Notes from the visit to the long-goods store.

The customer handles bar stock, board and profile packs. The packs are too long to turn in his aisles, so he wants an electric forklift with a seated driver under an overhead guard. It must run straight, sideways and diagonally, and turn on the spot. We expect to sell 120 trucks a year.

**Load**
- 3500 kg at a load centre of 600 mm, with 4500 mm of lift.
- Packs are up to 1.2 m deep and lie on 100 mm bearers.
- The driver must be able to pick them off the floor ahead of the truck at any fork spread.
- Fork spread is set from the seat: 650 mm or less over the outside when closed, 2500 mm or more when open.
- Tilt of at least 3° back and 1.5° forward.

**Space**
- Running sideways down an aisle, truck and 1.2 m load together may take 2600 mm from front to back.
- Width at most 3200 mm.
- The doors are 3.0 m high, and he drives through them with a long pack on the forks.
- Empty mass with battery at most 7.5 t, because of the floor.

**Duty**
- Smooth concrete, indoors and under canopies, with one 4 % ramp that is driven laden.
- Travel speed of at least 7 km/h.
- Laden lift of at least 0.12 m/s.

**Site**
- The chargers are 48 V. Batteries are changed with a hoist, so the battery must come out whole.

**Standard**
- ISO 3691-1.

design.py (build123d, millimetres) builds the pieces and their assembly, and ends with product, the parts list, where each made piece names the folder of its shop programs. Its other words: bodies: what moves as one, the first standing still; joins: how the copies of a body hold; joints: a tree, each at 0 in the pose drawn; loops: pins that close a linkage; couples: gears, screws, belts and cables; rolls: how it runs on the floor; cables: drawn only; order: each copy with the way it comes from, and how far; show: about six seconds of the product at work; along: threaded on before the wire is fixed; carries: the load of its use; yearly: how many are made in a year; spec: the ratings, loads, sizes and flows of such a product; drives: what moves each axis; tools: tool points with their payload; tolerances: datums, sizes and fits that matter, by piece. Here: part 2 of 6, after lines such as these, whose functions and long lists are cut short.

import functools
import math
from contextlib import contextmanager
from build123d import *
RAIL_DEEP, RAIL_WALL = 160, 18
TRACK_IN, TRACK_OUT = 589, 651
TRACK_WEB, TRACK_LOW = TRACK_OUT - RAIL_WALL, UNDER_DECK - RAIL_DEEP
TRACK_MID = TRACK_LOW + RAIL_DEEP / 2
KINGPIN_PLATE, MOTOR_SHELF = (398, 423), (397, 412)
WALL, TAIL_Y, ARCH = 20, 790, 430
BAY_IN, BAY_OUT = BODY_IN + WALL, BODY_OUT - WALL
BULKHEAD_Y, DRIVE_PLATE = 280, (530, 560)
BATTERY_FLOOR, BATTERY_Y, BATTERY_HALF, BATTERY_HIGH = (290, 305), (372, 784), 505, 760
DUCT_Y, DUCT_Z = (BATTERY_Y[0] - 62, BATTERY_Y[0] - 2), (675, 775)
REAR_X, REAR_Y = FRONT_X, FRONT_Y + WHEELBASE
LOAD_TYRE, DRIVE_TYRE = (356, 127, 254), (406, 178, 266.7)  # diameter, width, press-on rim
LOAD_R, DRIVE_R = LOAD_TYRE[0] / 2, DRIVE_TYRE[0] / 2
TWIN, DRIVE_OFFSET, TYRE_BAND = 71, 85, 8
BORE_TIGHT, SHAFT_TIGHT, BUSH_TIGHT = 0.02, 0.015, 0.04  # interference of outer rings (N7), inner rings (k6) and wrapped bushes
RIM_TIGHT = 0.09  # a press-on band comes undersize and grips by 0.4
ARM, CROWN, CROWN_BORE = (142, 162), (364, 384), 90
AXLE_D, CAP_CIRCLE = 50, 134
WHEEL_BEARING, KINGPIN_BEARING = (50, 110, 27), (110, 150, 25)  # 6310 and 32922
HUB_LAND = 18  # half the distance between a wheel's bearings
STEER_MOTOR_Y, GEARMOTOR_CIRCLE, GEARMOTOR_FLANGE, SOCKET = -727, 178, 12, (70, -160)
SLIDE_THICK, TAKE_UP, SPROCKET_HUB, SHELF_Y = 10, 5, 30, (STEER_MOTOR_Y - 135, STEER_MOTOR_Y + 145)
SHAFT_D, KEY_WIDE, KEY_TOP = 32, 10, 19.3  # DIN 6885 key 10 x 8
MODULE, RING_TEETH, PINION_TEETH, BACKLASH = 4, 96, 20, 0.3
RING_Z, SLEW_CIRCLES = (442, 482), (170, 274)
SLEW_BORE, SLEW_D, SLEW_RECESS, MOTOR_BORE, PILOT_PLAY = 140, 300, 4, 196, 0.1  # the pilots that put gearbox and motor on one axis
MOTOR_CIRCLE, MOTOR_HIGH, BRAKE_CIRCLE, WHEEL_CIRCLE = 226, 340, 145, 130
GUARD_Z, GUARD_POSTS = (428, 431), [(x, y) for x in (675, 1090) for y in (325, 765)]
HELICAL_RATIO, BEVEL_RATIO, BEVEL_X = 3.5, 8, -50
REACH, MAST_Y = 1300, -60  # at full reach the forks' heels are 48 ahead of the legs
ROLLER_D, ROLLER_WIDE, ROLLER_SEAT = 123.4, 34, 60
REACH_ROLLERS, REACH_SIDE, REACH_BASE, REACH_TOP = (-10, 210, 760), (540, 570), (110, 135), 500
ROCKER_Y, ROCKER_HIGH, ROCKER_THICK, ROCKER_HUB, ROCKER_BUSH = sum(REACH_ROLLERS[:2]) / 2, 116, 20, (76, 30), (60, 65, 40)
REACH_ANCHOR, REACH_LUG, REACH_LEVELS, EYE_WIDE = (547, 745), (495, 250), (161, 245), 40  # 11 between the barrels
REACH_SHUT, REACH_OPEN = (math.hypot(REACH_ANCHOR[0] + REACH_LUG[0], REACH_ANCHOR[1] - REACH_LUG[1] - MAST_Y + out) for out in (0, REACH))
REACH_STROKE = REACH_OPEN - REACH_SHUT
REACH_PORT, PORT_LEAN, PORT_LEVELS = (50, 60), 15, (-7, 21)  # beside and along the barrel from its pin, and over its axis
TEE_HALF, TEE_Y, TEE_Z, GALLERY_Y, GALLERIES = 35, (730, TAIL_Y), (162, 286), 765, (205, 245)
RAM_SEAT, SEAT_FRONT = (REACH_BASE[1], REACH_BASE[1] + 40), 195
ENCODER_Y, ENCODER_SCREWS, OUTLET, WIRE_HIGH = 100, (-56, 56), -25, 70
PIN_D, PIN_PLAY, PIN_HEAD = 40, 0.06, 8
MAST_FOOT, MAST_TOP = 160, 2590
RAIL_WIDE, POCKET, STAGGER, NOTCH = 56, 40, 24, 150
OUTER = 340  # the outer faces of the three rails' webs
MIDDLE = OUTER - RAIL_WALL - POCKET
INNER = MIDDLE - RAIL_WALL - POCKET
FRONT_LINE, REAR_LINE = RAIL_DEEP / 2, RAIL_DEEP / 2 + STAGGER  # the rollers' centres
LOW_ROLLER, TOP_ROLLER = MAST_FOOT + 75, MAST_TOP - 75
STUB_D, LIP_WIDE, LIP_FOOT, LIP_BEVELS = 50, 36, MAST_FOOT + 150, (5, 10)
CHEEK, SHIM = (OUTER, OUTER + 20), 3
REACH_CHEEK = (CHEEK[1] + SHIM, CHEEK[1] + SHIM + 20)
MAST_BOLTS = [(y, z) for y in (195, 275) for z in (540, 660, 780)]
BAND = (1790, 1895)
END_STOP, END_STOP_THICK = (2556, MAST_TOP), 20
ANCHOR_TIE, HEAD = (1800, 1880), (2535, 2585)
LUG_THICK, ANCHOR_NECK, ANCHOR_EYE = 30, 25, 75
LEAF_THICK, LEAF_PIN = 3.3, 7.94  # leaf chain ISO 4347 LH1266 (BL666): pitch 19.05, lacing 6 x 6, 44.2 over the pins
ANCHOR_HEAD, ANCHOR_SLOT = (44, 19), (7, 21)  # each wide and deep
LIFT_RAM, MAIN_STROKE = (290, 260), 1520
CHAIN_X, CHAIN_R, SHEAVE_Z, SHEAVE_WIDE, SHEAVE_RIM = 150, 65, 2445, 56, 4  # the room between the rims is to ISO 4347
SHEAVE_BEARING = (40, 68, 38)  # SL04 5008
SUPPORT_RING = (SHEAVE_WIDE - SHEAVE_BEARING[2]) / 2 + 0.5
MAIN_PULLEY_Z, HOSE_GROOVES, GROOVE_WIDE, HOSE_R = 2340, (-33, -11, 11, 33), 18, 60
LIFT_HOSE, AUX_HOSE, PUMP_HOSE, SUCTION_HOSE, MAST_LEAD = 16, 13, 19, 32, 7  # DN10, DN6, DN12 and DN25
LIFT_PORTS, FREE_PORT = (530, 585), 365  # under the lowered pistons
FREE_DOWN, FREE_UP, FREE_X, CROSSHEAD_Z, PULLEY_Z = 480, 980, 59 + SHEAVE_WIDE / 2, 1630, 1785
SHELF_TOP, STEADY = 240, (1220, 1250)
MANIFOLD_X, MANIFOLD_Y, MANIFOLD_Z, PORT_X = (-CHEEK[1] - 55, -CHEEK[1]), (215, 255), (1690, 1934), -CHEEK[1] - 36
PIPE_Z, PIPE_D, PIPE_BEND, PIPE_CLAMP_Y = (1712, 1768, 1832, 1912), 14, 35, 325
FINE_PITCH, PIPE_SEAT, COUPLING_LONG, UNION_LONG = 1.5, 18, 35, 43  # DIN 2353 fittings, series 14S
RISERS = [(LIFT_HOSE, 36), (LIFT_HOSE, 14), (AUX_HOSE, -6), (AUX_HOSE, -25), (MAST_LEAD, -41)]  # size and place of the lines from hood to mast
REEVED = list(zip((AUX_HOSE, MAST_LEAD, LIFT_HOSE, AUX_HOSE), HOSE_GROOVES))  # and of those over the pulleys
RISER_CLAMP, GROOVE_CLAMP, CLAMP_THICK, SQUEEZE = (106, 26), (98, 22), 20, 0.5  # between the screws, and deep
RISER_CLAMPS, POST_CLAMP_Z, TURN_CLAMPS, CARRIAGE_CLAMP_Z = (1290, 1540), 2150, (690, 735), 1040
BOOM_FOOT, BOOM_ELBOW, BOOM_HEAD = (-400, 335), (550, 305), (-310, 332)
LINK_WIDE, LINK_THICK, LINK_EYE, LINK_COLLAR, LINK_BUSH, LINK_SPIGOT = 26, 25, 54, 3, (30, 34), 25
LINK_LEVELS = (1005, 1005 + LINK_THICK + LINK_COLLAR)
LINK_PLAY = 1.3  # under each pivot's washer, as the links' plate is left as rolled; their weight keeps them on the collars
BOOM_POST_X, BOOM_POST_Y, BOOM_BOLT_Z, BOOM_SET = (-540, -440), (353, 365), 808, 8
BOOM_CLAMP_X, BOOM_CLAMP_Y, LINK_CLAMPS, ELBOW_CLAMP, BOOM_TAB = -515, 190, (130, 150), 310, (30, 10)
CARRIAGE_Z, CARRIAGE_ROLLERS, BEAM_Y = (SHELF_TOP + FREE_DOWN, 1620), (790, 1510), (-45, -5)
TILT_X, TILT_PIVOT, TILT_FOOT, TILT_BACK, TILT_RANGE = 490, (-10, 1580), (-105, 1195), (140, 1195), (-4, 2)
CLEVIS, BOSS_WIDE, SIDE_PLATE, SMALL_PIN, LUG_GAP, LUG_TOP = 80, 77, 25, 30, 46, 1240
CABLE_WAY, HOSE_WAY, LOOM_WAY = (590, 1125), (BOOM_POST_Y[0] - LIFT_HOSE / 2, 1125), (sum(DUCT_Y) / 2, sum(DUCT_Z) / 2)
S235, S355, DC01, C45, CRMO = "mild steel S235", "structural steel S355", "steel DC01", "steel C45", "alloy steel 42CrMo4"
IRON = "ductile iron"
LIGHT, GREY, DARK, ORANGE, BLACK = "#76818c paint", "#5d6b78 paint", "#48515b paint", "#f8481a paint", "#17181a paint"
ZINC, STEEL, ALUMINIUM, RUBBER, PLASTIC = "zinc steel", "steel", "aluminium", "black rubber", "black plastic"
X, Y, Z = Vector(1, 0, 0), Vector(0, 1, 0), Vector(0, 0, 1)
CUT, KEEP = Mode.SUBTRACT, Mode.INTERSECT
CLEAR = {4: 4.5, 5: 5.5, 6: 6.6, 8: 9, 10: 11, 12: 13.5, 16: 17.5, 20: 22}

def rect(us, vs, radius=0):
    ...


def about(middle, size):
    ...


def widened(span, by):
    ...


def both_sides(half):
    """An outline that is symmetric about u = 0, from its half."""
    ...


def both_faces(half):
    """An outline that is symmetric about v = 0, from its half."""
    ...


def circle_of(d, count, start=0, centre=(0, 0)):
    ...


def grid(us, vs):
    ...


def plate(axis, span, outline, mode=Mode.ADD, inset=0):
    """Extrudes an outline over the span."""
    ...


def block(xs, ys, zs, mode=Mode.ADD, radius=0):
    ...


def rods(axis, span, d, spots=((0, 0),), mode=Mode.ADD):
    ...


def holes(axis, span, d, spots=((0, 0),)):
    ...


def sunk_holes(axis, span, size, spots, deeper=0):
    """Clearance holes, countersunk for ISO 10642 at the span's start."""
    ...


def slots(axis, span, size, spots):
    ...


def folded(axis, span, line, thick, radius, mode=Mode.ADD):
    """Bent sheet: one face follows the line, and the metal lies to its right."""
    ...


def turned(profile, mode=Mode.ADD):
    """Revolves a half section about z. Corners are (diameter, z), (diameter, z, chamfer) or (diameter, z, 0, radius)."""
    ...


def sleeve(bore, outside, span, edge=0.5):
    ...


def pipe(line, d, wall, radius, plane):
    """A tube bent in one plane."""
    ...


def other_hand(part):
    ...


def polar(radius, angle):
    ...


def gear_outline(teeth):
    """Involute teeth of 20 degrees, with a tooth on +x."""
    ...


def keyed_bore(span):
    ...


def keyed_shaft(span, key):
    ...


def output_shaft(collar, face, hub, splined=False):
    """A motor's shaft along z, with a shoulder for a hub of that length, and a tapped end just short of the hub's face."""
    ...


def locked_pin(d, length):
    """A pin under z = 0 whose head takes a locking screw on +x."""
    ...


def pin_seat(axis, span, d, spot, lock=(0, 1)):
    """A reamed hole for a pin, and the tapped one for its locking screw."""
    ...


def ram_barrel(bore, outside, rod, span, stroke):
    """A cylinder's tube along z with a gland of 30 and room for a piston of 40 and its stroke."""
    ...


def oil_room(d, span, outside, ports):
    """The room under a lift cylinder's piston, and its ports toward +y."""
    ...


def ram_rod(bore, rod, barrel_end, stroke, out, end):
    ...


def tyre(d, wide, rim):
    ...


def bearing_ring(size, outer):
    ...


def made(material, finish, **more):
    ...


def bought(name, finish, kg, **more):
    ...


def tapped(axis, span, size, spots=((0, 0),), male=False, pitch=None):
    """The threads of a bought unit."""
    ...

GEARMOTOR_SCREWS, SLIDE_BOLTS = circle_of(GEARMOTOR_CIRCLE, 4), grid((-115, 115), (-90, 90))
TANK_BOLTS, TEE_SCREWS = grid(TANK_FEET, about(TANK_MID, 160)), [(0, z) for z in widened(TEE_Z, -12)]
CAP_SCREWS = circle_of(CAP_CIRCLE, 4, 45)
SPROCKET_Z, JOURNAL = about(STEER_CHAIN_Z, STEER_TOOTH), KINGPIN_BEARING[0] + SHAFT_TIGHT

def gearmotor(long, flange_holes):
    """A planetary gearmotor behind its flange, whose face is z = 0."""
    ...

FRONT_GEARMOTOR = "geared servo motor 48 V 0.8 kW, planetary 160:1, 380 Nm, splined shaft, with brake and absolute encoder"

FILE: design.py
REAR_GEARMOTOR = "geared servo motor 48 V 1.2 kW, planetary 83:1, 270 Nm, long neck, with brake and absolute encoder"


@bought(FRONT_GEARMOTOR, BLACK, 19, threads=tapped("z", (0, -GEARMOTOR_FLANGE), 10, GEARMOTOR_SCREWS))
def make_front_steering_motor():
    with BuildPart() as motor:
        gearmotor(250, 10)
    return motor.part


@made(S355, ZINC)
def make_motor_slide():  # its slots tension the steering chain
    span = (0, SLIDE_THICK)
    with BuildPart() as slide:
        block((-138, 138), (-120, 120), span, radius=12)
        holes("z", span, 62)
        sunk_holes("z", span[::-1], 10, GEARMOTOR_SCREWS)
        slots("z", span, (CLEAR[12], CLEAR[12] + 2 * TAKE_UP), SLIDE_BOLTS)
    return slide.part


FRONT_HUB, REAR_HUB = SPROCKET_Z[1] - MOTOR_SHELF[1], DRIVE_PLATE[1] - RING_Z[0] + 2


@made(S235, ZINC)
def make_shaft_washer():
    with BuildPart() as washer:
        rods("z", (0, 8), 46)
        sunk_holes("z", (8, 0), 8, [(0, 0)])
    return washer.part


@bought(FRONT_GEARMOTOR, STEEL, 0.6, threads=tapped("z", (FRONT_HUB - 0.3, FRONT_HUB - 20), 8))
def make_front_steering_shaft():
    with BuildPart() as shaft:
        output_shaft(0.5, FRONT_HUB, SPROCKET_HUB, splined=True)
    return shaft.part


@made(C45, ZINC)
def make_wheel_axle():
    with BuildPart() as axle:
        turned([(0, 0.2 - ARM[1]), (AXLE_D - 0.03, 0.2 - ARM[1], 1), (AXLE_D - 0.03, ARM[1] - 0.2, 1), (0, ARM[1] - 0.2)])
    return axle.part


@made(S235, GREY)
def make_axle_cap():
    with BuildPart() as cap:
        turned([(0, 0), (158, 0), (158, 8, 1), (92, 8), (92, 32, 6), (0, 32)])
        holes("z", (0, 8), CLEAR[8], CAP_SCREWS)
    return cap.part


HUB_BORE, HUB_BOSS = 98, HUB_LAND + WHEEL_BEARING[2]
HUB_RECESS = [(142, HUB_BOSS, 0, 3), (146, 13, 0, 10), (222, 13, 0, 10), (228, LOAD_TYRE[1] / 2)]  # stays as cast


@made(IRON, BLACK)
def make_load_wheel_hub():
    seat = WHEEL_BEARING[1] - BORE_TIGHT
    with BuildPart() as hub:
        turned(both_faces([(HUB_BORE, HUB_LAND), (seat, HUB_LAND), (seat, HUB_BOSS, 1), *HUB_RECESS, (LOAD_TYRE[2] + RIM_TIGHT, LOAD_TYRE[1] / 2, 1.5)]))
    return hub.part


LOAD_BAND, DRIVE_BAND = (f"solid rubber press-on tyre {d} x {wide} x {rim}, bonded to its steel band" for d, wide, rim in (LOAD_TYRE, DRIVE_TYRE))


@bought(LOAD_BAND, BLACK, 6.5, material=S235)
def make_load_tyre_band():
    with BuildPart() as band:
        sleeve(LOAD_TYRE[2], LOAD_TYRE[2] + 2 * TYRE_BAND, about(0, LOAD_TYRE[1]), 1)
    return band.part


@bought(LOAD_BAND, "#5c5852 rubber", 5.8, material="rubber NR")
def make_load_tyre():
    with BuildPart() as part:
        tyre(*LOAD_TYRE)
    return part.part


@bought("ball bearing 6310-2RS, 50 x 110 x 27", STEEL, 0.45)
def make_wheel_bearing_inner():
    with BuildPart() as ring:
        bearing_ring(WHEEL_BEARING, False)
    return ring.part


@bought("ball bearing 6310-2RS, 50 x 110 x 27", STEEL, 0.65)
def make_wheel_bearing_outer():
    with BuildPart() as ring:
        bearing_ring(WHEEL_BEARING, True)
    return ring.part


@made(S235, ZINC)
def make_wheel_spacer():
    with BuildPart() as spacer:
        sleeve(AXLE_D + 0.4, 64, (0, TWIN - HUB_LAND - WHEEL_BEARING[2] - 0.15))
    return spacer.part


@made(S235, ZINC)
def make_wheel_sleeve():
    with BuildPart() as spacer:
        sleeve(AXLE_D + 0.4, 64, (-HUB_LAND, HUB_LAND))
    return spacer.part


# ---------------------------------------------------------------- Drive unit, drawn about its steering axis with the wheel on +x

GEARBOX = "helical-bevel wheel gearbox 28:1, 2500 Nm, oil bath"
TRACTION = "AC traction motor 48 V 8 kW, 26 Nm, with encoder and thermistor"
SLEWING = "sealed four-point slewing ring bearing 140 x 300 x 52, with both pilots ground"
BRAKE = "spring-applied holding brake 24 V 50 W, 80 Nm"
SLEW_BOLTS, WHEEL_BOLTS = circle_of(SLEW_CIRCLES[0], 6, 30), circle_of(WHEEL_CIRCLE, 6, 30)
BRAKE_SCREWS = circle_of(BRAKE_CIRCLE, 3, 90)
HUB_FACE = 30  # from the tyre's middle


@bought(GEARBOX, DARK, 58, threads=tapped("z", (RING_Z[0], RING_Z[0] - 24), 12, SLEW_BOLTS))
def make_gearbox_case():
    axle, spigot = [(0, DRIVE_R)], RING_Z[1] + 12
    with BuildPart() as case:
        rods("x", (-125, -12), 250, axle)
        plate("x", (-118, -12), [(-105, DRIVE_R), (105, DRIVE_R), (80, 416), (-80, 416)])
        rods("x", (-12, DRIVE_OFFSET + HUB_FACE - 22), 176, axle)
        rods("z", (414, RING_Z[0]), 212)
        rods("z", (RING_Z[0], spigot), SLEW_BORE - PILOT_PLAY)  # centres the ring gear, and the case in the slewing ring
        rods("x", (-133, -125), 22, [(0, 110), (0, 270)])  # oil plugs
        holes("x", (-75, DRIVE_OFFSET + HUB_FACE), 80.1, axle)
        holes("z", (416, spigot), 50.1)
        holes("z", (430.9, 438.1), 60.1)
        holes("z", (DRIVE_R, 416), 36.1, [(BEVEL_X, 0)])
        holes("z", (416, 430), 77.1, [(BEVEL_X, 0)])
        holes("z", (RING_Z[0] - 24, RING_Z[0]), 12, SLEW_BOLTS)
    return case.part


@bought(GEARBOX, STEEL, 10, threads=tapped("z", (HUB_FACE, HUB_FACE - 21), 16, WHEEL_BOLTS))
def make_gearbox_output():
    with BuildPart() as hub:
        turned([(0, -74.9 - DRIVE_OFFSET), (80, -74.9 - DRIVE_OFFSET), (80, HUB_FACE - 21), (172, HUB_FACE - 21), (172, HUB_FACE), (89.9, HUB_FACE), (89.9, HUB_FACE + 24, 2), (0, HUB_FACE + 24)])
        holes("z", (HUB_FACE - 21, HUB_FACE), 16, WHEEL_BOLTS)
    return hub.part


@bought(GEARBOX, STEEL, 0.8)
def make_gearbox_input():
    with BuildPart() as pinion:
        turned([(0, 416.1), (22, 416.1), (22, 431), (60, 431), (60, 438), (50, 438), (50, 500), (0, 500)])
        keyed_bore((455, 500))
    return pinion.part


@bought(GEARBOX, STEEL, 1.8)
def make_gearbox_layshaft():
    with BuildPart() as shaft:
        turned([(0, DRIVE_R + 41), (36, DRIVE_R + 41), (36, 416.1), (77, 416.1), (77, 429.9), (0, 429.9)])
    return shaft.part


RIM_BORE, RIM_PAD, RIM_DISC = 90, 180, (HUB_FACE, HUB_FACE + 20)
RIM_RECESSES = [[(RIM_PAD + 3, face - way * 1.5), (231, face - way * 1.5, 0, 8), (240, way * DRIVE_TYRE[1] / 2)] for face, way in zip(RIM_DISC, (-1, 1))]  # stay as cast


@made(IRON, BLACK)
def make_drive_wheel_rim():
    seat = [(DRIVE_TYRE[2] + RIM_TIGHT, z, 1.5) for z in about(0, DRIVE_TYRE[1])]
    inner, outer = ([(RIM_BORE, face, 1), (RIM_PAD, face), *recess] for face, recess in zip(RIM_DISC, RIM_RECESSES))
    with BuildPart() as wheel:
        turned(inner + seat + outer[::-1])
        holes("z", RIM_DISC, CLEAR[16], WHEEL_BOLTS)
    return wheel.part


@bought(DRIVE_BAND, BLACK, 9.6, material=S235)
def make_drive_tyre_band():
    with BuildPart() as band:
        sleeve(DRIVE_TYRE[2], DRIVE_TYRE[2] + 2 * TYRE_BAND, about(0, DRIVE_TYRE[1]), 1)
    return band.part


@bought(DRIVE_BAND, "#33322f rubber", 13, material="rubber NR")
def make_drive_tyre():
    with BuildPart() as part:
        tyre(*DRIVE_TYRE)
    return part.part


@made(CRMO, "blackened steel")
def make_ring_gear():
    with BuildPart() as gear:
        plate("z", RING_Z, gear_outline(RING_TEETH))
        holes("z", RING_Z, SLEW_BORE + PILOT_PLAY)
        holes("z", RING_Z, CLEAR[12], SLEW_BOLTS)
    return gear.part


@made(CRMO, "blackened steel")
def make_steering_pinion():
    span = (RING_Z[0] - 2, RING_Z[1] + 2)
    with BuildPart() as pinion:
        plate("z", span, gear_outline(PINION_TEETH))
        keyed_bore(span)
    return pinion.part


@made(S235, BLACK)
def make_gear_guard():  # closes the steering gears off from the wheel arch
    with BuildPart() as guard:
        block((TRACK_OUT + 2, BAY_OUT - 2), (BULKHEAD_Y + WALL + 2, TAIL_Y - 2), GUARD_Z, radius=6)
        holes("z", GUARD_Z, 218, [(REAR_X, REAR_Y)])
        holes("z", GUARD_Z, CLEAR[8], GUARD_POSTS)
    return guard.part


@made(S235, GREY)
def make_guard_post():
    with BuildPart() as post:
        block((-10, 10), (-10, 10), (GUARD_Z[1], DRIVE_PLATE[0]))
        holes("z", (GUARD_Z[1], GUARD_Z[1] + 18), 8)
    return post.part


@bought(SLEWING, STEEL, 7)
def make_slewing_ring_inner():
    span = (RING_Z[1], RING_Z[1] + 40)
    with BuildPart() as ring:
        sleeve(SLEW_BORE, 221.9, span, 1)
        holes("z", span, CLEAR[12], SLEW_BOLTS)
    return ring.part


SLEW_TOP = DRIVE_PLATE[0] + SLEW_RECESS


@bought(SLEWING, STEEL, 10, threads=tapped("z", (SLEW_TOP, SLEW_TOP - 32), 12, circle_of(SLEW_CIRCLES[1], 6, 30)))
def make_slewing_ring_outer():
    with BuildPart() as ring:
        sleeve(222, SLEW_D, (SLEW_TOP - 44, SLEW_TOP), 1)
        holes("z", (SLEW_TOP - 32, SLEW_TOP), 12, circle_of(SLEW_CIRCLES[1], 6, 30))
    return ring.part


def vented_motor(d, low, high):
    """A stator pack under a slotted end shield, with its terminal board toward -x."""
    turned([(0, low), (d, low), (d, high - 80), (d + 8, high - 80), (d + 8, high, 5), (0, high)])
    with Locations((0, 0, high - 42)), PolarLocations(d / 2 + 2, 20, 9):
        Box(14, 12, 48, mode=CUT)
    block((-d / 2 - 30, -d / 2 + 20), (-50, 50), (high - 125, high - 85))


@bought(TRACTION, BLACK, 46, threads=tapped("z", (MOTOR_HIGH, MOTOR_HIGH - 18), 8, BRAKE_SCREWS))
def make_traction_motor():
    with BuildPart() as motor:
        rods("z", (-8, 0), MOTOR_BORE - PILOT_PLAY)
        rods("z", (0, 15), 246)
        vented_motor(196, 15, MOTOR_HIGH)
        holes("z", (0, 15), CLEAR[10], circle_of(MOTOR_CIRCLE, 4, 45))
        holes("z", (MOTOR_HIGH - 18, MOTOR_HIGH), 8, BRAKE_SCREWS)
        holes("z", (-8, MOTOR_HIGH), SHAFT_D + 0.1)
        holes("z", (60, 240), 121)
    return motor.part


@bought(TRACTION, STEEL, 16)
def make_traction_rotor():
    end = 457 - DRIVE_PLATE[1]
    with BuildPart() as rotor:
        keyed_shaft((end, MOTOR_HIGH + 32), (end, end + 42))
        rods("z", (60.1, 239.9), 120)
        block((0, KEY_TOP - 0.3), about(0, KEY_WIDE), (MOTOR_HIGH + 10, MOTOR_HIGH + 30))
    return rotor.part


@bought(BRAKE, STEEL, 7)
def make_brake():
    with BuildPart() as brake:
        turned([(48, 0), (166, 0), (166, 68, 3), (60, 68), (60, 30.2), (125, 30.2), (125, 9.8), (48, 9.8)])
        holes("z", (0, 68), CLEAR[8], BRAKE_SCREWS)
    return brake.part


@bought(BRAKE, STEEL, 1)
def make_brake_disc():
    with BuildPart() as disc:
        rods("z", (10, 30), 124)
        keyed_bore((10, 30))
    return disc.part


@bought(REAR_GEARMOTOR, BLACK, 22)
def make_rear_steering_motor():
    with BuildPart() as motor:
        gearmotor(270, CLEAR[10])
        sleeve(SHAFT_D + 0.1, 89.8, (0, 70))
    return motor.part


@bought(REAR_GEARMOTOR, STEEL, 1.15, threads=tapped("z", (REAR_HUB - 0.3, REAR_HUB - 20), 8))
def make_rear_steering_shaft():
    with BuildPart() as shaft:
        output_shaft(70.5, REAR_HUB, 44)
    return shaft.part


# ---------------------------------------------------------------- Reach carriage

@made(S355, DARK)
def make_reach_base():
    with BuildPart() as base:
        plate("z", REACH_BASE, both_sides([(REACH_SIDE[0], 0), (REACH_SIDE[0], 325), (469, 325), (426, 242, 15), (270, 325)]))  # notched for the lower barrel
        holes("z", REACH_BASE, PIN_D, [(side * REACH_LUG[0], REACH_LUG[1]) for side in (1, -1)])
        sunk_holes("z", REACH_BASE, 12, [(side * LIFT_RAM[0], LIFT_RAM[1]) for side in (1, -1)])
    return base.part


@made(S355, DARK)
def make_ram_seat():  # carries both lift cylinders into the cheeks
    with BuildPart() as seat:
        plate("z", RAM_SEAT, both_sides([(REACH_CHEEK[0], SEAT_FRONT), (REACH_CHEEK[0], 262), (302, 298)]))
        holes("z", RAM_SEAT, CLEAR[12], [(side * LIFT_RAM[0], LIFT_RAM[1]) for side in (1, -1)])
    return seat.part


@made(S355, DARK)
def make_reach_side():  # at rated load its rocker takes 54 kN and the rear roller 25
    front, rear = REACH_ROLLERS[0] - 68, REACH_ROLLERS[-1] + 68
    with BuildPart() as side:
        plate("x", REACH_SIDE, [(-20, REACH_BASE[0]), (340, REACH_BASE[0]), (340, TRACK_MID - 60, 15), (rear, TRACK_MID - 60, 55), (rear, TRACK_MID + 68, 55),
                                (360, REACH_TOP), (-20, REACH_TOP), (front, TRACK_MID + 62, 50), (front, TRACK_MID - 62, 50)])
        holes("x", REACH_SIDE, ROCKER_BUSH[0], [(ROCKER_Y, TRACK_MID)])
        holes("x", REACH_SIDE, STUB_D, [(REACH_ROLLERS[-1], TRACK_MID)])
    return side.part


ROCKER_X = (TRACK_WEB - POCKET - ROCKER_THICK, TRACK_WEB - POCKET)
TRUNNION_LONG = ROCKER_X[1] + ROCKER_HUB[1] + 0.2 - REACH_SIDE[1]


@made(S355, DARK)
def make_rocker():  # shares the front load evenly between two rollers
    with BuildPart() as rocker:
        plate("x", ROCKER_X, rect(widened(REACH_ROLLERS[:2], ROCKER_HIGH / 2), about(TRACK_MID, ROCKER_HIGH), ROCKER_HIGH / 2))
        holes("x", ROCKER_X, ROCKER_HUB[0], [(ROCKER_Y, TRACK_MID)])
        holes("x", ROCKER_X, STUB_D, [(y, TRACK_MID) for y in REACH_ROLLERS[:2]])
    return rocker.part


@made(S355, DARK)
def make_rocker_hub():  # reamed after welding
    (spigot, long), bore = ROCKER_HUB, ROCKER_BUSH[1]
    with BuildPart() as hub:
        turned([(bore, -ROCKER_THICK, 1), (spigot - 0.4, -ROCKER_THICK, 1), (spigot - 0.4, 0), (spigot + 8, 0), (spigot + 8, long, 1), (bore, long, 1)])
    return hub.part


@bought("wrapped PTFE bronze bush 60 x 65 x 40", "bronze", 0.15, material="phosphor bronze")
def make_rocker_bush():
    bore, outside, long = ROCKER_BUSH
    with BuildPart() as bush:
        sleeve(bore, outside + BUSH_TIGHT, (ROCKER_HUB[1] - 1 - long, ROCKER_HUB[1] - 1))
    return bush.part


@made(S355, STEEL)
def make_trunnion():  # welded at its inner end
    d, deep, collar = ROCKER_BUSH[0], REACH_SIDE[1] - REACH_SIDE[0], ROCKER_X[0] - REACH_SIDE[1] - 0.2
    with BuildPart() as pin:
        turned([(0, -deep), (d - 0.1, -deep, 1), (d - 0.1, 0), (d + 30, 0), (d + 30, collar), (d - PIN_PLAY, collar), (d - PIN_PLAY, TRUNNION_LONG, 1), (0, TRUNNION_LONG)])
        holes("z", (TRUNNION_LONG - 18, TRUNNION_LONG), 8)
    return pin.part


@made(S235, ZINC)
def make_rocker_washer():
    with BuildPart() as washer:
        rods("z", (0, 6), ROCKER_HUB[0] + 4)
        sunk_holes("z", (6, 0), 8, [(0, 0)])
    return washer.part


@made(S355, DARK)
def make_reach_cheek():
    with BuildPart() as cheek:
        plate("x", REACH_CHEEK, [(0, REACH_BASE[1]), (250, REACH_BASE[1]), (250, 300, 10), (325, 300), (325, 830, 30), (150, 830, 30), (0, REACH_TOP)])
        holes("x", REACH_CHEEK, CLEAR[20], MAST_BOLTS)
    return cheek.part


@made(S235, ZINC)
def make_mast_shim():  # picked from 1 to 5 thick, to fill the gap between the two weldments
    span = (CHEEK[1], REACH_CHEEK[0])
    with BuildPart() as shim:
        plate("x", span, rect((160, 310), (505, 815), 10))
        holes("x", span, CLEAR[20], MAST_BOLTS)
    return shim.part


@made(S355, DARK)
def make_reach_web():
    with BuildPart() as web:
        plate("y", (0, 25), rect((REACH_CHEEK[1], REACH_SIDE[0]), (REACH_BASE[1], 420)))
    return web.part


REACH_BEAM_Y, ENCODER_X = (325, 355), TILT_X - CLEVIS / 2 - SIDE_PLATE / 2  # the encoders stand under the inner tilt sides

@made(S355, DARK)
def make_reach_beam():
    with BuildPart() as beam:
        plate("y", REACH_BEAM_Y, rect((-REACH_SIDE[0], REACH_SIDE[0]), (310, REACH_TOP)))
        holes("y", REACH_BEAM_Y, 40, [(-ENCODER_X, BATTERY_FLOOR[1] + WIRE_HIGH)])  # for the reach encoder's wire
    return beam.part


@made(S355, DARK)
def make_reach_lug():
    span = (BATTERY_FLOOR[0], BATTERY_FLOOR[0] + 15)
    with BuildPart() as lug:
        plate("z", span, [(REACH_CHEEK[1], 25), (REACH_SIDE[0], 25), (REACH_SIDE[0], 310), (440, 310), (REACH_CHEEK[1], 240)])
        pin_seat("z", span, PIN_D, REACH_LUG, (0, -1))
        holes("z", span, 6, [(ENCODER_X, ENCODER_Y + v) for v in ENCODER_SCREWS])
    return lug.part


@bought("draw-wire encoder 5000 mm, absolute, 24 V, CAN, with swivel pulley", PLASTIC, 0.6)
def make_wire_encoder():
    with BuildPart() as encoder:
        block((-20, 20), widened(ENCODER_SCREWS, 10), (0, 5), radius=10)
        block((-44, 44), (-44, 44), (0, WIRE_HIGH - 8), radius=20)
        rods("z", (WIRE_HIGH - 8, WIRE_HIGH + 8), 20, [(0, OUTLET)])
        holes("z", (0, 5), CLEAR[6], [(0, v) for v in ENCODER_SCREWS])
    return encoder.part


def boss(level, face):
    """Fills the room between a lug's face and the eye of a reach cylinder at that level, but for 1 mm."""
    with BuildPart() as part:
        sleeve(PIN_D + 0.5, 64, (0, abs(REACH_LEVELS[level] - face) - EYE_WIDE / 2 - 1), 1)
    return part.part


@made(S355, DARK)
def make_short_boss():
    return boss(1, BATTERY_FLOOR[0])


@made(S355, DARK)
def make_long_boss():
    return boss(1, REACH_BASE[1])


@made(S355, DARK)
def make_deep_boss():
    return boss(0, BATTERY_FLOOR[0])


@made(S355, DARK)
def make_thin_boss():
    span = (0, REACH_LEVELS[0] - REACH_BASE[1] - EYE_WIDE / 2 - 1)
    with BuildPart() as ring:
        rods("z", span, 64)
        holes("z", span, PIN_D + 0.5)
    return ring.part


@made(CRMO, ZINC)
def make_reach_pin():
    with BuildPart() as pin:
        locked_pin(PIN_D, BATTERY_FLOOR[1] - REACH_BASE[1] + 15)
    return pin.part


def stub_axle(deep, collar):
    seat = ROLLER_SEAT + 2 * SHAFT_TIGHT
    turned([(0, -deep), (STUB_D - 0.1, -deep, 1), (STUB_D - 0.1, 0), (74, 0), (74, collar), (seat, collar), (seat, collar + 31, 1), (0, collar + 31)])


MAST_COLLAR, REACH_COLLAR = POCKET - ROLLER_WIDE - 2.3, TRACK_WEB - REACH_SIDE[1] - ROLLER_WIDE - 2.3


@made(S355, STEEL)
def make_reach_stub():
    with BuildPart() as stub:
        stub_axle(REACH_SIDE[1] - REACH_SIDE[0], REACH_COLLAR)
    return stub.part


@made(S355, STEEL)
def make_mast_stub():
    with BuildPart() as stub:
        stub_axle(RAIL_WALL, MAST_COLLAR)
    return stub.part


@bought("combined roller bearing 123 x 60, its side thrust roller set by an eccentric", STEEL, 2.6)
def make_mast_roller():
    with BuildPart() as roller:
        turned([(ROLLER_SEAT, 0, 1), (ROLLER_D, 0, 3), (ROLLER_D, ROLLER_WIDE, 3), (36, ROLLER_WIDE), (30, ROLLER_WIDE + 2), (0, ROLLER_WIDE + 2), (0, 32), (ROLLER_SEAT, 32)])
    return roller.part


REACH_RAM = "double-acting hydraulic cylinder 63/40 x 947, 250 bar, with spherical eyes, both ports on each side of the foot, and plugs for one pair"
PORT_WAY = Z.rotate(Axis.Y, PORT_LEAN)


@bought(REACH_RAM, DARK, 11)
def make_reach_barrel():
    face = [Vector(REACH_PORT) + polar(half, math.radians(-PORT_LEAN)) for half in (14, -14)]
    with BuildPart() as barrel:
        plate("y", widened(PORT_LEVELS, 13), both_sides([(56, 38), *[(p.X, p.Y) for p in face]]))
        ram_barrel(63, 73, 40, (55, REACH_SHUT - 70), REACH_STROKE)
        rods("y", about(0, EYE_WIDE), 74)
        block((-25, 25), about(0, EYE_WIDE), (0, 55))
        holes("y", about(0, EYE_WIDE), PIN_D)
    return barrel.part


@bought(REACH_RAM, "chrome", 11)
def make_reach_rod():
    with BuildPart() as rod:
        ram_rod(63, 40, REACH_SHUT - 70, REACH_STROKE, 0, REACH_SHUT - 45)
        block((-22, 22), about(0, EYE_WIDE), (REACH_SHUT - 50, REACH_SHUT))
        rods("y", about(0, EYE_WIDE), 74, [(0, REACH_SHUT)])
        holes("y", about(0, EYE_WIDE), PIN_D, [(0, REACH_SHUT)])
    return rod.part


@made(S235, ZINC)
def make_reach_tee():  # two galleries, each with a port M20 x 1.5 for its feed and one for each cylinder
    deep, sides, front = 16, [(GALLERY_Y, z) for z in GALLERIES], [(0, z) for z in GALLERIES]
    with BuildPart() as tee:
        block((-TEE_HALF, TEE_HALF), TEE_Y, TEE_Z)
        holes("y", TEE_Y, CLEAR[8], TEE_SCREWS)
        holes("x", (-TEE_HALF, TEE_HALF), 14, sides)
        holes("y", (TEE_Y[0], GALLERY_Y), 12, front)
        holes("y", (TEE_Y[0], TEE_Y[0] + deep), 20, front)
        for s in (1, -1):
            holes("x", (s * TEE_HALF, s * (TEE_HALF - deep)), 20, sides)
    return tee.part


# ---------------------------------------------------------------- Mast

END_STOP_SCREWS = [(y, sum(END_STOP) / 2) for y in about(FRONT_LINE, 60)]
RISER_SCREWS, GROOVE_SCREWS = grid(about(FRONT_LINE, RISER_CLAMP[0]), RISER_CLAMPS), about(0, GROOVE_CLAMP[0])


def mast_rail(web, front, stubs, notch=None, screws=None):
    """A channel that opens toward the mast's middle; one flange is cut back at the top for a roller."""
    with BuildPart() as rail:
        block((web - RAIL_WIDE, web), (front, front + RAIL_DEEP), (MAST_FOOT, MAST_TOP))
        block((web - RAIL_WIDE, web - RAIL_WALL), (front + RAIL_WALL, front + RAIL_DEEP - RAIL_WALL), (MAST_FOOT, MAST_TOP), CUT)
        if notch is not None:
            block((web - RAIL_WIDE, web), (notch, notch + RAIL_WALL), (MAST_TOP - NOTCH, MAST_TOP), CUT)
        holes("x", (web - RAIL_WALL, web), STUB_D, stubs)
        if screws:
            holes("x", (web - RAIL_WALL, web), *screws)
    return rail.part


@made(S355, DARK)
def make_outer_rail_left():
    return mast_rail(OUTER, 0, [(REAR_LINE, TOP_ROLLER)], RAIL_DEEP - RAIL_WALL)


@made(S355, DARK)
def make_outer_rail_right():
    return other_hand(mast_rail(OUTER, 0, [(REAR_LINE, TOP_ROLLER)], RAIL_DEEP - RAIL_WALL, (6, RISER_SCREWS)))


@made(S355, DARK)
def make_middle_rail_left():
    return mast_rail(MIDDLE, STAGGER, [(FRONT_LINE, LOW_ROLLER), (FRONT_LINE, TOP_ROLLER)], STAGGER)


@made(S355, DARK)
def make_middle_rail_right():
    return other_hand(make_middle_rail_left())


@made(S355, DARK)
def make_inner_rail_left():
    return mast_rail(INNER, 0, [(REAR_LINE, LOW_ROLLER)], screws=(12, END_STOP_SCREWS))


@made(S355, DARK)
def make_inner_rail_right():
    return other_hand(make_inner_rail_left())


@made(S355, DARK)
def make_carriage_stop():  # closes the inner rail 4 above the top roller's highest place
    span = (INNER - RAIL_WALL - END_STOP_THICK, INNER - RAIL_WALL)
    with BuildPart() as stop:
        plate("x", span, rect((RAIL_WALL + 4, RAIL_DEEP - RAIL_WALL - 4), END_STOP))
        holes("x", span, CLEAR[12], END_STOP_SCREWS)
    return stop.part


# The rail is then pressed straight, and the tracks are milled flush with the seams.

@made(S355, DARK)
def make_rail_lip():  # the web is at x = 0 and the track at y = 0
    inside, outside = LIP_BEVELS
    with BuildPart() as lip:
        plate("z", about(0, MAST_TOP - LIP_FOOT), [(inside, 0), (LIP_WIDE, 0), (LIP_WIDE, RAIL_WALL), (outside, RAIL_WALL), (0, RAIL_WALL - outside), (0, inside)])
    return lip.part


MANIFOLD_SCREWS, PIPE_CLAMP_SCREWS = ([(y, z) for z in (1805, 1872)] for y in (sum(MANIFOLD_Y) / 2, PIPE_CLAMP_Y))


@made(S355, DARK)
def make_head_plate():
    with BuildPart() as head:
        plate("x", CHEEK, [(0, BAND[0]), (352, BAND[0], 15), (392, HEAD[1]), (0, HEAD[1]), (0, 2425), (260, 2425, 30), (248, BAND[1] + 30, 40), (160, BAND[1] + 15), (0, BAND[1])])
        holes("x", CHEEK, 44, [(REAR_LINE, TOP_ROLLER + 12)])
        holes("x", CHEEK, 8, MANIFOLD_SCREWS + PIPE_CLAMP_SCREWS)
    return head.part


@made(S355, DARK)
def make_head_rib():
    with BuildPart() as rib:
        plate("z", (HEAD[1] - 25, HEAD[1]), [(CHEEK[1], 0), (CHEEK[1] + 8, 0), (CHEEK[1] + 36, 150, 200), (CHEEK[1] + 30, 400), (CHEEK[1], 400)])
    return rib.part


@made(S355, DARK)
def make_band_rib():
    with BuildPart() as rib:
        plate("z", (BAND[0], BAND[0] + 20), [(CHEEK[1], 0), (CHEEK[1] + 8, 0), (CHEEK[1] + 36, 120, 60), (CHEEK[1] + 36, 205), (CHEEK[1], 205)])
    return rib.part


@made(S355, DARK)
def make_outer_top_tie():
    with BuildPart() as tie:
        plate("y", (362, 382), rect((-OUTER, OUTER), (2440, HEAD[1])))
    return tie.part


STEADY_SCREWS = [(LIFT_RAM[0] + u, LIFT_RAM[1] + 65) for u in (-28, 28)]


@made(S355, DARK)
def make_anchor_tie():
    with BuildPart() as tie:
        block((-OUTER, OUTER), (302, 352), ANCHOR_TIE)
        holes("z", ANCHOR_TIE, CLEAR[16], [(side * CHAIN_X, LIFT_RAM[1] + CHAIN_R) for side in (1, -1)])
        holes("z", (ANCHOR_TIE[1] - 22, ANCHOR_TIE[1]), 8, [(side * x, y) for x, y in STEADY_SCREWS for side in (1, -1)])
    return tie.part


POST_FACE = LIFT_RAM[1] + HOSE_R - LIFT_HOSE / 2


@made(S355, DARK)
def make_anchor_post():  # the reeved lines start from it, each plumb under its groove
    span = (POST_FACE - 10, POST_FACE)
    with BuildPart() as post:
        plate("y", span, both_sides([(62, ANCHOR_TIE[1]), (62, POST_CLAMP_Z + 18, 10)]))
        holes("y", span, 6, grid(GROOVE_SCREWS, [POST_CLAMP_Z]))
    return post.part


@made(S235, DARK)
def make_ram_steady():
    span = (ANCHOR_TIE[1], ANCHOR_TIE[1] + 10)
    with BuildPart() as steady:
        block(about(LIFT_RAM[0], 98), (LIFT_RAM[1] - 49, LIFT_RAM[1] + 82), span, radius=16)
        holes("z", span, 76.6, [LIFT_RAM])
        holes("z", span, CLEAR[8], STEADY_SCREWS)
    return steady.part


@made(S355, DARK)
def make_foot_plate():
    with BuildPart() as foot:
        plate("x", CHEEK, [(30, REACH_BASE[1]), (SEAT_FRONT - 12, REACH_BASE[1]), (SEAT_FRONT - 12, 300, 10), (322, 300), (322, 850), (130, 900), (30, 900)])
        holes("x", CHEEK, 20, MAST_BOLTS)
    return foot.part


@made(S355, DARK)
def make_outer_foot_tie():
    with BuildPart() as tie:
        plate("y", (302, 322), rect((-OUTER, OUTER), (620, 840)))
    return tie.part


@made(S355, DARK)
def make_middle_tie():
    back = STAGGER + RAIL_DEEP
    with BuildPart() as tie:
        plate("z", (0, 40), both_sides([(185, 220, 12), (205, back), (MIDDLE, back), (MIDDLE, back + 20), (236, back + 20, 8), (236, 272, 30)]))
    return tie.part


@made(S355, DARK)
def make_middle_head():
    with BuildPart() as head:
        block((-322, 322), (STAGGER + RAIL_DEEP, 298), HEAD)
        holes("z", HEAD, CLEAR[16], [(side * LIFT_RAM[0], LIFT_RAM[1]) for side in (1, -1)])
    return head.part


@made(S355, DARK)
def make_sheave_cheek():
    with BuildPart() as cheek:
        plate("x", (0, 15), [(205, HEAD[0]), (222, SHEAVE_Z - 40, 36), (298, SHEAVE_Z - 40, 36), (298, HEAD[0])])
        pin_seat("x", (0, 15), PIN_D, (LIFT_RAM[1], SHEAVE_Z))
    return cheek.part


@made(C45, "blackened steel")
def make_chain_sheave():  # its tread is induction hardened under the chain's plates, and its bearing seat then ground
    half, seat, land, shoulder = SHEAVE_WIDE / 2, SHEAVE_BEARING[1] - BORE_TIGHT, SHEAVE_BEARING[1] - 6, -SHEAVE_BEARING[2] / 2
    tread = both_faces([(132, half, 1), (132, half - SHEAVE_RIM), (2 * CHAIN_R - 22, half - SHEAVE_RIM)])
    with BuildPart() as sheave:
        turned([(land, -half, 0.5), (land, shoulder), (seat, shoulder), (seat, half, 0.5), *tread])
    return sheave.part


SHEAVE_ROLLERS = "sealed full-complement roller bearing SL04 5008-PP, 40 x 68 x 38, C 79 kN"


@bought(SHEAVE_ROLLERS, STEEL, 0.3)
def make_sheave_bearing_outer():
    with BuildPart() as ring:
        bearing_ring(SHEAVE_BEARING, True)
    return ring.part


@bought(SHEAVE_ROLLERS, STEEL, 0.25)
def make_sheave_bearing_inner():
    with BuildPart() as ring:
        bearing_ring(SHEAVE_BEARING, False)
    return ring.part


@made(S235, ZINC)
def make_support_ring():  # keeps the bearing under the middle of the chain
    with BuildPart() as ring:
        sleeve(PIN_D + 0.4, 50, (0, SUPPORT_RING))
    return ring.part


@made(CRMO, ZINC)
def make_sheave_pin():
    with BuildPart() as pin:
        locked_pin(PIN_D, SHEAVE_WIDE + 33)
    return pin.part


@made(S355, DARK)
def make_inner_tie():
    with BuildPart() as tie:
        plate("y", (RAIL_DEEP, RAIL_DEEP + 20), rect((8 - INNER, INNER - 8), (0, 115)))
    return tie.part


@made(S355, DARK)
def make_hose_tie():  # the reeved lines turn under it, and are clamped to both its faces
    span = (RAIL_DEEP, RAIL_DEEP + 20)
    with BuildPart() as tie:
        plate("y", span, rect((8 - INNER, INNER - 8), widened(TURN_CLAMPS, 20)))
        holes("y", span, 6, grid(GROOVE_SCREWS, TURN_CLAMPS))
    return tie.part


@made(S355, DARK)
def make_ram_shelf():
    with BuildPart() as shelf:
        block((RAIL_WALL - INNER, INNER - RAIL_WALL), (RAIL_WALL, RAIL_DEEP - RAIL_WALL), (MAST_FOOT, SHELF_TOP))
        holes("z", (MAST_FOOT, SHELF_TOP), CLEAR[16], [(0, FRONT_LINE)])
    return shelf.part


@made(S355, DARK)
def make_collar_tie():  # notched under the collar for a spanner on each anchor's nut
    span, top = (RAIL_DEEP, RAIL_DEEP + 20), STEADY[0]
    with BuildPart() as tie:
        plate("y", span, rect((8 - INNER, INNER - 8), (top - 150, top)))
        for side in (1, -1):
            plate("y", span, rect(about(side * FREE_X, 70), (top - 45, top + 20), 12), CUT)
    return tie.part


@made(S355, DARK)
def make_ram_collar():  # the hoses are laid into its open throat before the cylinder goes in
    with BuildPart() as collar:
        plate("z", STEADY, both_sides([(62, 38), (112, 90, 20), (112, 142, 10), (160, 142), (160, RAIL_DEEP + 20)]))
        holes("z", STEADY, 110, [(0, FRONT_LINE)])
        block((-45, 45), (0, RAIL_DEEP - 2), STEADY, CUT, 8)
        holes("z", STEADY, CLEAR[16], [(side * FREE_X, FRONT_LINE + CHAIN_R) for side in (1, -1)])
    return collar.part


@made(S355, DARK)
def make_main_chain_tie():  # lies flat, so that a spanner gets round the anchors' nuts
    chain = LIFT_RAM[1] - CHAIN_R
    with BuildPart() as tie:
        plate("z", (0, LUG_THICK), both_sides([(INNER - 8, RAIL_DEEP), (INNER - 8, RAIL_DEEP + 20), (CHAIN_X + 40, RAIL_DEEP + 20, 10), (CHAIN_X + 20, chain + 20, 12)]))
        holes("z", (0, LUG_THICK), CLEAR[16], [(side * CHAIN_X, chain) for side in (1, -1)])
    return tie.part


@made(S355, DARK)
def make_free_chain_lug():
    root, chain = BEAM_Y[1], FRONT_LINE - CHAIN_R
    with BuildPart() as lug:
        plate("z", (0, LUG_THICK), [(-25, root), (25, root), (18, chain + 20, 12), (-18, chain + 20, 12)])
        holes("z", (0, LUG_THICK), CLEAR[16], [(0, chain)])
    return lug.part


SHORT_SHANK, LONG_SHANK = LUG_THICK + 23, ANCHOR_TIE[1] - ANCHOR_TIE[0] + 30


def anchor_bolt(shank):
    """A nut on each side of its lug sets the chain's length, and locks the other. Each slot of the head takes a pair of plates of the chain's last link."""
    span, eye = about(0, ANCHOR_HEAD[0]), ANCHOR_HEAD[1] / 2
    with BuildPart() as anchor:
        turned([(0, -shank), (16, -shank, 1), (16, ANCHOR_NECK), (0, ANCHOR_NECK)])
        plate("x", span, both_sides([(eye, ANCHOR_NECK), (eye, ANCHOR_EYE, eye)]))
        for k in (-1, 0, 1):
            block(about(4 * k * LEAF_THICK, ANCHOR_SLOT[0]), (-eye, eye), (ANCHOR_EYE - ANCHOR_SLOT[1], ANCHOR_EYE), CUT)
        rods("x", widened(span, 5), LEAF_PIN, [(0, ANCHOR_EYE - eye)])  # its two split pins are left out
    return anchor.part


@bought("anchor bolt M16 x 78, grade 10.9, 163 kN, with its pin, for leaf chain BL666 (LH1266)", ZINC, 0.39, threads=tapped("z", (ANCHOR_NECK, -SHORT_SHANK), 16, male=True))
def make_chain_anchor():
    return anchor_bolt(SHORT_SHANK)


@bought("anchor bolt M16 x 135, grade 10.9, 163 kN, with its pin, for leaf chain BL666 (LH1266)", ZINC, 0.48, threads=tapped("z", (ANCHOR_NECK, -LONG_SHANK), 16, male=True))
def make_long_chain_anchor():
    return anchor_bolt(LONG_SHANK)


LIFT_CYLINDER = "single-acting lift cylinder 63/50 x 1520, 250 bar, with burst valve, two ports at the foot and a plug for one"
FREE_CYLINDER = "single-acting lift cylinder 90/70 x 730, 250 bar, with burst valve"
LIFT_BARREL, FREE_BARREL, FREE_STROKE = 2160, 1070, (FREE_DOWN + FREE_UP) / 2
LIFT_LONG, CROSSHEAD = HEAD[0] - RAM_SEAT[1], (CROSSHEAD_Z - 60, CROSSHEAD_Z + 60)


@bought(LIFT_CYLINDER, DARK, 28, threads=tapped("z", (0, 25), 12))
def make_lift_barrel():
    with BuildPart() as barrel:
        ram_barrel(63, 76, 50, (0, LIFT_BARREL), MAIN_STROKE)
        oil_room(45, (300, LIFT_BARREL - MAIN_STROKE), 76, [(0, z - RAM_SEAT[1]) for z in LIFT_PORTS])
        holes("z", (0, 25), 12)
    return barrel.part


@bought(LIFT_CYLINDER, "chrome", 24, threads=tapped("z", (LIFT_LONG, LIFT_LONG - 30), 16))
def make_lift_rod():
    with BuildPart() as rod:
        ram_rod(63, 50, LIFT_BARREL, MAIN_STROKE, 0, LIFT_LONG)
        holes("z", (LIFT_LONG - 30, LIFT_LONG), 16)
    return rod.part


@bought(FREE_CYLINDER, DARK, 30, threads=tapped("z", (0, 30), 16))
def make_free_lift_barrel():
    with BuildPart() as barrel:
        ram_barrel(90, 108, 70, (0, FREE_BARREL), FREE_STROKE)
        oil_room(60, (100, FREE_BARREL - FREE_STROKE), 108, [(HOSE_GROOVES[2], FREE_PORT - SHELF_TOP)])
        holes("z", (0, 30), 16)
    return barrel.part


@bought(FREE_CYLINDER, "chrome", 22)
def make_free_lift_rod():
    shoulder = CROSSHEAD[0] - SHELF_TOP
    with BuildPart() as rod:
        ram_rod(90, 70, FREE_BARREL, FREE_STROKE, FREE_DOWN / 2, shoulder)
        turned([(0, shoulder), (24.9, shoulder), (24.9, shoulder + 24, 1), (0, shoulder + 24)])
    return rod.part


@made(S355, DARK)
def make_crosshead():
    with BuildPart() as head:
        block((-50, 50), about(FRONT_LINE, 80), CROSSHEAD)
        holes("x", (-50, 50), PIN_D, [(FRONT_LINE, CROSSHEAD_Z)])
        holes("z", (CROSSHEAD[0], CROSSHEAD[0] + 26), 25, [(0, FRONT_LINE)])
        holes("y", (FRONT_LINE - 40, FRONT_LINE), 8, [(0, CROSSHEAD[0] + 14)])
        holes("y", (FRONT_LINE - 40, FRONT_LINE), 8, [(0, CROSSHEAD_Z)])
    return head.part


@made(S235, DARK)
def make_pulley_guard():
    foot, top = CROSSHEAD_Z - 45, PULLEY_Z + 100
    with BuildPart() as guard:
        folded("y", about(FRONT_LINE, 70), [(-58, foot), (-58, top), (58, top), (58, foot)], 8, 10)
        holes("x", (-58, 58), PIN_D + 1, [(FRONT_LINE, CROSSHEAD_Z)])
        holes("x", (-58, -50), 20, [(FRONT_LINE, PULLEY_Z)])
        pin_seat("x", (50, 58), 20, (FRONT_LINE, PULLEY_Z))
    return guard.part


SHAFT_HALF = FREE_X + SHEAVE_WIDE / 2 + 0.5


@made(CRMO, ZINC)
def make_sheave_shaft():
    with BuildPart() as shaft:
        turned([(0, -SHAFT_HALF), (PIN_D - PIN_PLAY, -SHAFT_HALF, 1), (PIN_D - PIN_PLAY, SHAFT_HALF, 1), (0, SHAFT_HALF)])
        for end in (SHAFT_HALF, -SHAFT_HALF):
            holes("z", (end, end - math.copysign(22, end)), 10)
    return shaft.part


@made(S235, ZINC)
def make_end_washer():
    with BuildPart() as washer:
        rods("z", (0, 6), 60)
        holes("z", (0, 6), CLEAR[10])
    return washer.part


@made("acetal (POM)", PLASTIC)
def make_hose_pulley():
    root, sides = 2 * HOSE_R - LIFT_HOSE, [about(z, GROOVE_WIDE) for z in HOSE_GROOVES]
    grooves = [corner for near, far in sides for corner in ((130, near), (root, near), (root, far), (130, far))]
    with BuildPart() as pulley:
        turned([(20.2, -49.5, 0.5), (130, -49.5, 1), *grooves, (130, 49.5, 1), (20.2, 49.5, 0.5)])
    return pulley.part


@made(S235, DARK)
def make_pulley_hanger():
    foot = MAIN_PULLEY_Z - 35
    with BuildPart() as hanger:
        folded("y", about(LIFT_RAM[1], 70), [(-58, foot), (-58, HEAD[0]), (58, HEAD[0]), (58, foot)], 8, 10)
        holes("x", (-58, -50), 20, [(LIFT_RAM[1], MAIN_PULLEY_Z)])
        pin_seat("x", (50, 58), 20, (LIFT_RAM[1], MAIN_PULLEY_Z))
    return hanger.part


@made(C45, ZINC)
def make_pulley_pin():
    with BuildPart() as pin:
        locked_pin(20, 118)
    return pin.part


@made(S235, ZINC)
def make_pipe_manifold():  # four ports M20 x 1.5, tapped through
    with BuildPart() as manifold:
        block(MANIFOLD_X, MANIFOLD_Y, MANIFOLD_Z)
        holes("x", MANIFOLD_X, CLEAR[8], MANIFOLD_SCREWS)
        holes("y", MANIFOLD_Y, 20, [(PORT_X, z) for z in PIPE_Z])
    return manifold.part


def fitting(span, hexagons, sockets):
    """The body and nuts of a cutting-ring fitting along z; a socket takes a pipe, or a hose's standpipe."""
    rods("z", span, 22)
    for hexagon in hexagons:
        plate("z", hexagon, circle_of(27 / math.cos(math.pi / 6), 6))
    holes("z", (-COUPLING_LONG, UNION_LONG), PIPE_D - 4)
    for socket in sockets:
        holes("z", socket, PIPE_D)


@bought("stud coupling 14S, M20 x 1.5, DIN 2353, 630 bar, with seal, cutting ring and nut", ZINC, 0.14, threads=tapped("z", (0, -14), 20, male=True, pitch=FINE_PITCH))
def make_stud_coupling():
    with BuildPart() as coupling:
        turned([(0, -14), (20, -14, 1), (20, 0), (0, 0)])
        fitting((0, COUPLING_LONG), [(0, 10), (PIPE_SEAT - 4, COUPLING_LONG)], [(PIPE_SEAT, COUPLING_LONG)])
    return coupling.part


@bought("straight union 14S, DIN 2353, 630 bar, with cutting rings and nuts", ZINC, 0.18)
def make_pipe_union():
    grip = COUPLING_LONG - PIPE_SEAT
    with BuildPart() as union:
        fitting((-grip, UNION_LONG), [(-grip, 4), (8, 18), (22, UNION_LONG)], [(-grip, 0), (UNION_LONG - grip, UNION_LONG)])
    return union.part


@made("aluminium 6061-T6", ALUMINIUM)
def make_pipe_clamp():  # one half, about the pipes' plane; it keeps the hoses' pull off the couplings
    span, xs = about(0, 20), (0.5, MANIFOLD_X[1] - PORT_X)
    with BuildPart() as clamp:
        plate("y", span, rect(xs, MANIFOLD_Z))
        holes("y", span, PIPE_D, [(0, z) for z in PIPE_Z])
        holes("x", xs, CLEAR[8], [(0, z) for _, z in PIPE_CLAMP_SCREWS])
    return clamp.part


def hose_clamp(lines, screws, deep):
    """A comb that presses each line on the face z = 0."""
    span = about(0, CLAMP_THICK)
    with BuildPart() as clamp:
        block(about(0, screws + 20), span, (0, deep))
        for d, u in lines:
            plate("y", span, rect(about(u, d), about(0, 2 * (d - SQUEEZE)), d / 2), CUT)
        holes("z", (0, deep), CLEAR[6], [(u, 0) for u in about(0, screws)])
    return clamp.part


@made("aluminium 6061-T6", ALUMINIUM)
def make_riser_clamp():  # holds the lines on the boom and on the rail
    return hose_clamp(RISERS, *RISER_CLAMP)


@made("aluminium 6061-T6", ALUMINIUM)
def make_groove_clamp():  # anchors the reeved lines in line with the pulleys' grooves
    return hose_clamp(REEVED, *GROOVE_CLAMP)


@bought("coated stainless cable tie 12 x 0.4", "black paint", 0.012, material="stainless steel 304", flexible=True)
def make_hose_strap():  # holds the main lift's feed to its barrel, clear of the boom
    barrel, hose = 38, LIFT_HOSE / 2
    lean = math.asin((barrel - hose) / (barrel + hose))
    tip = barrel / math.sin(lean)
    loop = [(tip, 0, hose), *[(-barrel, side * (tip + barrel) * math.tan(lean), barrel) for side in (1, -1)]]
    with BuildPart() as strap:
        plate("z", about(0, 12), loop, inset=-0.4)
        plate("z", about(0, 12), loop, CUT)
    return strap.part


PIPE_LINE = [(PORT_X, MANIFOLD_Y[1] + PIPE_SEAT), (PORT_X, 440), (-290, 440)]


@made(S235, ZINC)
def make_oil_pipe():
    with BuildPart() as tube:
        pipe(PIPE_LINE, PIPE_D, 2, PIPE_BEND, Plane.XY)
    return tube.part


# ---------------------------------------------------------------- Hose boom: two links that fold flat between mast and battery

LINK_ENDS = (Vector(BOOM_FOOT), Vector(BOOM_HEAD) + Y * MAST_Y)
LINK_LONG = [(Vector(BOOM_ELBOW) - end).length for end in LINK_ENDS]
TAB_TOP, TAB_SCREWS = HOSE_WAY[1] + RISER_CLAMP[0] / 2 + 10, about(HOSE_WAY[1], RISER_CLAMP[0])
BOOM_BOLTS, STUB_LONG = [(x, BOOM_BOLT_Z) for x in widened(BOOM_POST_X, -22)], LINK_COLLAR + LINK_THICK + LINK_PLAY


def boom_seat(level):
    """The plate under the link at that level."""
    return (LINK_LEVELS[level] - LINK_COLLAR - 20, LINK_LEVELS[level] - LINK_COLLAR)


@made(S235, GREY)
def make_boom_lug():  # its slots set the folded boom midway between mast and battery
    span = (BOOM_POST_Y[0] - 12, BOOM_POST_Y[0])
    with BuildPart() as lug:
        plate("y", span, rect(widened(BOOM_POST_X, 8), (DUCT_Z[1], BOOM_BOLT_Z + 25)))
        slots("y", span, (CLEAR[12] + 2 * BOOM_SET, CLEAR[12]), BOOM_BOLTS)
    return lug.part


@made(S235, GREY)
def make_boom_post():
    (left, right), foot, shoulder = BOOM_POST_X, DUCT_Z[1] + 10, boom_seat(0)[1] + 10
    with BuildPart() as post:
        plate("y", BOOM_POST_Y, [(left, foot), (right, foot), (right, shoulder), (BOOM_CLAMP_X + 20, TAB_TOP), (left, TAB_TOP)])
        holes("y", BOOM_POST_Y, 12, BOOM_BOLTS)
        holes("y", BOOM_POST_Y, 6, grid([BOOM_CLAMP_X], TAB_SCREWS))
    return post.part


@made(S235, GREY)
def make_boom_table():
    (x, y), (left, right), back = BOOM_FOOT, BOOM_POST_X, BOOM_POST_Y[0]
    front, tip = y - LINK_EYE / 2, x + LINK_EYE / 2
    with BuildPart() as table:
        plate("z", boom_seat(0), [(left + 15, back), (left + 15, back - 15), (right, front), (tip, front, 20), (tip, BOOM_POST_Y[1], 20), (right, BOOM_POST_Y[1]), (right, back)])
        holes("z", boom_seat(0), LINK_SPIGOT, [BOOM_FOOT])
    return table.part


@made(S355, DARK)
def make_boom_bracket():  # reaches from the right outer rail round the lift cylinder
    (x, y), eye, back = BOOM_HEAD, LINK_EYE / 2, RAIL_DEEP + 5
    with BuildPart() as bracket:
        plate("z", boom_seat(1), [(-OUTER, 50), (-OUTER - 35, 90), (-OUTER - 35, y + eye, 60), (x + eye, y + eye, eye), (x + eye, y - eye, eye), (4 - OUTER, y - eye, 15),
                                  (4 - OUTER, BOOM_CLAMP_Y + 35), (14 - OUTER, BOOM_CLAMP_Y + 20), (14 - OUTER, back), (-OUTER, back)])
        holes("z", boom_seat(1), LINK_SPIGOT, [BOOM_HEAD])
    return bracket.part


@made(S355, STEEL)
def make_boom_stub():  # welded from below
    spigot, journal = LINK_SPIGOT - 0.1, LINK_BUSH[0] - PIN_PLAY
    with BuildPart() as stub:
        turned([(0, -18), (spigot, -18, 1), (spigot, 0), (44, 0), (44, LINK_COLLAR), (journal, LINK_COLLAR), (journal, STUB_LONG, 1), (0, STUB_LONG)])
        holes("z", (STUB_LONG - 16, STUB_LONG), 8)
    return stub.part


def boom_link(level, elbow):
    span, ends = (0, LINK_THICK), [(0, 0), (LINK_LONG[level], 0)]
    with BuildPart() as link:
        block((0, LINK_LONG[level]), about(0, LINK_WIDE), span)
        rods("z", span, LINK_EYE + 6, ends)
        holes("z", span, LINK_BUSH[1], ends[:1])
        holes("z", span, elbow, ends[1:])
    return link.part


@made(S235, DARK)
def make_rear_link():
    return boom_link(0, LINK_SPIGOT)


@made(S235, DARK)
def make_front_link():
    return boom_link(1, LINK_BUSH[1])


@bought("wrapped PTFE bronze bush 30 x 34 x 25", "bronze", 0.035, material="phosphor bronze")
def make_link_bush():
    with BuildPart() as bush:
        sleeve(LINK_BUSH[0], LINK_BUSH[1] + BUSH_TIGHT, (0, LINK_THICK), 0.3)
    return bush.part


def clamp_tab(level):
    """Stands on the link at that level, behind the face of a riser clamp."""
    span = (-BOOM_TAB[1], 0)
    with BuildPart() as tab:
        block((LINK_LEVELS[level] + LINK_THICK - HOSE_WAY[1], TAB_TOP - HOSE_WAY[1]), about(0, BOOM_TAB[0]), span)
        holes("z", span, 6, [(u, 0) for u in about(0, RISER_CLAMP[0])])
    return tab.part


@made(S235, DARK)
def make_clamp_tab():
    return clamp_tab(0)


@made(S235, DARK)
def make_short_clamp_tab():
    return clamp_tab(1)


# ---------------------------------------------------------------- Lift carriage

INNER_SIDE, OUTER_SIDE = TILT_X - CLEVIS / 2 - SIDE_PLATE, TILT_X + CLEVIS / 2

CARRIAGE_VALVE_SCREWS = [(x, 770) for x in (-40, 40)]
